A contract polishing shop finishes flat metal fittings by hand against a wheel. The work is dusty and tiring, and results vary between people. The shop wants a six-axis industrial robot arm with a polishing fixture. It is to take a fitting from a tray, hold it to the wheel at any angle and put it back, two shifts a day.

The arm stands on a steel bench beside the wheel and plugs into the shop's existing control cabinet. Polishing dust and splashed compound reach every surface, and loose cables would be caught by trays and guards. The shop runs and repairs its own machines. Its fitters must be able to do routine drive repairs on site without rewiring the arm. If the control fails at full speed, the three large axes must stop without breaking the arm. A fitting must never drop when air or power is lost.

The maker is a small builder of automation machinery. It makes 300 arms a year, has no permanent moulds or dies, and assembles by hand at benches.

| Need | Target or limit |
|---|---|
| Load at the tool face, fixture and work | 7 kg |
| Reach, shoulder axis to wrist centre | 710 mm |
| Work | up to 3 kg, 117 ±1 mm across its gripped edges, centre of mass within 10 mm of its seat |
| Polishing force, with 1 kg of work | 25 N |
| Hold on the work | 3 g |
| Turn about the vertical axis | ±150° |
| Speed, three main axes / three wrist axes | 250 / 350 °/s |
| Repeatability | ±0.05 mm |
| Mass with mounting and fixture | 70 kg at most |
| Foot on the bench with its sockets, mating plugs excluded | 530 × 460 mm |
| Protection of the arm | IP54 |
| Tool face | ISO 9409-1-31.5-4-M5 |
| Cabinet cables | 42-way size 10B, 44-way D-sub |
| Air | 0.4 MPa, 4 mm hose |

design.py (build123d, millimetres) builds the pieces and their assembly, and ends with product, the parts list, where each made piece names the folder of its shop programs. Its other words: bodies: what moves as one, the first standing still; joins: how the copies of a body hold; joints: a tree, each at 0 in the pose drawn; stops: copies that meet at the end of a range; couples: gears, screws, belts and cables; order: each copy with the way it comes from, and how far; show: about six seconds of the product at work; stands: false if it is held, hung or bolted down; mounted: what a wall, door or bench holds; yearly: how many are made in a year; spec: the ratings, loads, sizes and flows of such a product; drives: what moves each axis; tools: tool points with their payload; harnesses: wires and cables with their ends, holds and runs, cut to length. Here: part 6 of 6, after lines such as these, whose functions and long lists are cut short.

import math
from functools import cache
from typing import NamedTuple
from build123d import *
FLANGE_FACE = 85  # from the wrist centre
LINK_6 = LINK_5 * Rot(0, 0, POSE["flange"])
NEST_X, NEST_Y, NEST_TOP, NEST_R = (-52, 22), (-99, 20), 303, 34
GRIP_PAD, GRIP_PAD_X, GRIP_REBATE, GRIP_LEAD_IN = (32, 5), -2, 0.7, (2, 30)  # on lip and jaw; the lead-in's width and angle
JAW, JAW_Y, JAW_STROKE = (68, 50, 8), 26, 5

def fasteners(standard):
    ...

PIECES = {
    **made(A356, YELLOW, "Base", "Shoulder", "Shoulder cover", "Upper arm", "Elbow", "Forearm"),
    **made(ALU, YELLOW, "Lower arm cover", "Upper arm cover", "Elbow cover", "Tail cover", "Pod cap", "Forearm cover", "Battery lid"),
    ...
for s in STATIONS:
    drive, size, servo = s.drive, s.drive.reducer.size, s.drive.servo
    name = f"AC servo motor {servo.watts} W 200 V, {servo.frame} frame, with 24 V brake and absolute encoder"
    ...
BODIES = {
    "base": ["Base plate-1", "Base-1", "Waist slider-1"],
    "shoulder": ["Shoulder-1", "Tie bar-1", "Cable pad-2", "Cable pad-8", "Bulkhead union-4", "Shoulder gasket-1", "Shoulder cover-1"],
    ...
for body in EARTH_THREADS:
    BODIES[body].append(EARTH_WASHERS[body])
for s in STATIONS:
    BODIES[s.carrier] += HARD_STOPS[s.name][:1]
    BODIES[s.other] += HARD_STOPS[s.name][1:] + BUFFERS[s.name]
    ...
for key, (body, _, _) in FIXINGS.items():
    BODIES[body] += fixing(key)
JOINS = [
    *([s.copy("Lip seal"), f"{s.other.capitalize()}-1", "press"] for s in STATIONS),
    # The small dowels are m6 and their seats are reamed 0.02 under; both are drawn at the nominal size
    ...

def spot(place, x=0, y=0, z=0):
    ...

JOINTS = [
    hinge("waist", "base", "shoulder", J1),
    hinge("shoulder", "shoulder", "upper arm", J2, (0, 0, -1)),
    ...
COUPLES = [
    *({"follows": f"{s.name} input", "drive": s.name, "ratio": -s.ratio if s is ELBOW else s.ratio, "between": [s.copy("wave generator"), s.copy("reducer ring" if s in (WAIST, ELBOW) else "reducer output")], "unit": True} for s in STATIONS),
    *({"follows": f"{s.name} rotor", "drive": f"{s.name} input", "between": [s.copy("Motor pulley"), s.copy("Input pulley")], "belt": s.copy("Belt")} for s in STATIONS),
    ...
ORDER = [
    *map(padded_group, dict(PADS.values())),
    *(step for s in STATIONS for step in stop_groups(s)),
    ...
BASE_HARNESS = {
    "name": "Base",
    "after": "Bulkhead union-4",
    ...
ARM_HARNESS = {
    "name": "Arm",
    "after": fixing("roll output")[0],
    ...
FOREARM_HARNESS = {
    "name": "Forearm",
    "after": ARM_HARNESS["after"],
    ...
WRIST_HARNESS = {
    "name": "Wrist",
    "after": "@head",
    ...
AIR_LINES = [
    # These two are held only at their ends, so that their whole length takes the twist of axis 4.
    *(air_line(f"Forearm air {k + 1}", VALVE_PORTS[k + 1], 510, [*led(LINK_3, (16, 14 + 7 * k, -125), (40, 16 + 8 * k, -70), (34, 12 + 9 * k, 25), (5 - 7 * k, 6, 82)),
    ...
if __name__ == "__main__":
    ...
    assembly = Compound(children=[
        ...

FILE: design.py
        *fasteners("ISO4762 M3x16"),  # Cap screw M3x16
        *fasteners("ISO4762 M3x20"),  # Cap screw M3x20
        *fasteners("ISO4762 M3x25"),  # Cap screw M3x25
        *fasteners("ISO4762 M4x6"),  # Cap screw M4x6
        *fasteners("ISO4762 M4x8"),  # Cap screw M4x8
        *fasteners("ISO4762 M4x10"),  # Cap screw M4x10
        *fasteners("ISO4762 M4x12"),  # Cap screw M4x12
        *fasteners("ISO4762 M4x14"),  # Cap screw M4x14
        *fasteners("ISO4762 M4x16"),  # Cap screw M4x16
        *fasteners("ISO4762 M4x18"),  # Cap screw M4x18

        *fasteners("ISO4762 M4x30"),  # Cap screw M4x30
        *fasteners("ISO4762 M4x45"),  # Cap screw M4x45
        *fasteners("ISO4762 M4x50"),  # Cap screw M4x50
        *fasteners("ISO4762 M5x10"),  # Cap screw M5x10
        *fasteners("ISO4762 M5x16"),  # Cap screw M5x16
        *fasteners("ISO4762 M5x18"),  # Cap screw M5x18
        *fasteners("ISO4762 M5x20"),  # Cap screw M5x20
        *fasteners("ISO4762 M5x25"),  # Cap screw M5x25
        *fasteners("ISO4762 M5x35"),  # Cap screw M5x35
        *fasteners("ISO4762 M5x50"),  # Cap screw M5x50
        *fasteners("ISO4762 M5x55"),  # Cap screw M5x55
        *fasteners("ISO4762 M5x75"),  # Cap screw M5x75
        *fasteners("ISO4762 M6x16"),  # Cap screw M6x16
        *fasteners("ISO4762 M6x20"),  # Cap screw M6x20
        *fasteners("ISO4762 M6x30"),  # Cap screw M6x30
        *fasteners("ISO4762 M6x45"),  # Cap screw M6x45
        *fasteners("ISO10642 M3x10"),  # Countersunk screw M3x10
        *fasteners("ISO10642 M4x16"),  # Countersunk screw M4x16
        *fasteners("ISO10642 M5x12"),  # Countersunk screw M5x12
        *fasteners("ISO10642 M6x16"),  # Countersunk screw M6x16
        *fasteners("ISO10642 M6x30"),  # Countersunk screw M6x30
        *fasteners("ISO2338 4x10"),  # Dowel 4x10
        *fasteners("ISO2338 5x10"),  # Dowel 5x10
        *fasteners("DIAMOND 4x8"),  # Diamond pin 4x8
        *fasteners("ISO8734 8x16"),  # Dowel 8x16
        *fasteners("ISO8734 8x20"),  # Dowel 8x20
        *fasteners("ISO8734 8x22"),  # Dowel 8x22
        *fasteners("ISO8734 8x24"),  # Dowel 8x24
        *fasteners("ISO4026 M4x5"),  # Set screw M4x5
        *fasteners("ISO4026 M4x8"),  # Set screw M4x8
        *fasteners("ISO7089 M4"),  # Washer M4
        *fasteners("ISO7089 M5"),  # Washer M5
    ])

product = {
    "name": "Six-axis industrial robot arm, 7 kg, with polishing fixture",
    "yearly": 300,
    "pieces": PIECES,
    "bodies": BODIES,
    "joins": JOINS,
    "joints": JOINTS,
    "couples": COUPLES,
    # The buffers of axes 1, 2, 3 and 5 lie past the ranges, and so are not listed.
    "stops": [{"joint": "clamp", "at": end, "between": ["Clamp piston-1", "Clamp cylinder-1"]} for end in (0, JAW_STROKE)],
    # Rated: motor x ratio x 0.75, or the reducer's rating where that is lower. Peak: the reducer's limit, or less.
    # The amplifiers hold axes 1 to 3 to these speeds, and axes 1 and 2 to these peaks, for the sake of the buffers.
    "drives": [
        {"joint": "waist", "by": ["Servo 750 W-1", "Servo shaft 750 W-1"], "rated": 152, "peak": 200, "speed": 260, "brake": True},
        {"joint": "shoulder", "by": ["Servo 750 W-2", "Servo shaft 750 W-2"], "rated": 178, "peak": 300, "speed": 260, "brake": True},
        {"joint": "elbow", "by": ["Servo 400 W-1", "Servo shaft 400 W-1"], "rated": 82, "peak": 170, "speed": 260, "brake": True},
        {"joint": "roll", "by": ["Servo 150 W-1", "Servo shaft 150 W-1"], "rated": 21, "peak": 55, "speed": 475, "brake": True},
        {"joint": "bend", "by": ["Servo 150 W-2", "Servo shaft 150 W-2"], "rated": 24, "peak": 51, "speed": 440, "brake": True},
        {"joint": "flange", "by": ["Flange stator-1", "Flange rotor-1"], "rated": 7, "peak": 21, "speed": 760, "brake": True},
        {"joint": "clamp", "by": ["Clamp cylinder-1", "Clamp piston-1"], "rated": 175, "peak": 195, "speed": 50},
    ],
    "tools": [{"on": "Tool flange-1", "at": spot(LINK_6, z=FLANGE_FACE), "payload_kg": 7}],
    "harnesses": [BASE_HARNESS, ARM_HARNESS, FOREARM_HARNESS, WRIST_HARNESS, *AIR_LINES],
    "order": ORDER,
    "stands": False,
    "mounted": ["Base plate-1"],
    "show": [
        {"move": {"waist": -25, "shoulder": 5, "elbow": -28, "roll": -81, "bend": 30, "flange": -14}, "seconds": 1.1},
        {"move": {"shoulder": 12, "elbow": -17, "bend": 12}, "seconds": 0.5},
        {"move": {"clamp": JAW_STROKE}, "seconds": 0.3},
        {"move": {"waist": 70, "shoulder": -22, "elbow": -10, "roll": -81, "bend": -50, "flange": -190}, "seconds": 1.3},
        {"move": {"waist": 85, "shoulder": 5, "elbow": -35, "roll": -30, "bend": -85, "flange": 0}, "seconds": 0.8},
        {"move": {"waist": 60, "shoulder": 8, "elbow": -45, "roll": -130, "bend": -25, "flange": 180}, "seconds": 0.9},
        {"move": {"waist": 0, "shoulder": 0, "elbow": 0, "roll": 0, "bend": 0, "flange": 0}, "seconds": 1.2},
        {"move": {"clamp": 0}, "seconds": 0.3},
    ],
    "spec": {
        "grams": 63500,
        "ip": 54,
        "loads": [{"on": "Tool flange-1", "newtons": 210, "way": [0, 0, -1], "at": spot(LINK_6, z=FLANGE_FACE)},
                  {"on": "Fixture block-1", "newtons": 97, "way": [0, 0, -1], "at": spot(LINK_6, GRIP_PAD_X, sum(NEST_Y) / 2, NEST_TOP)}],
    },
}
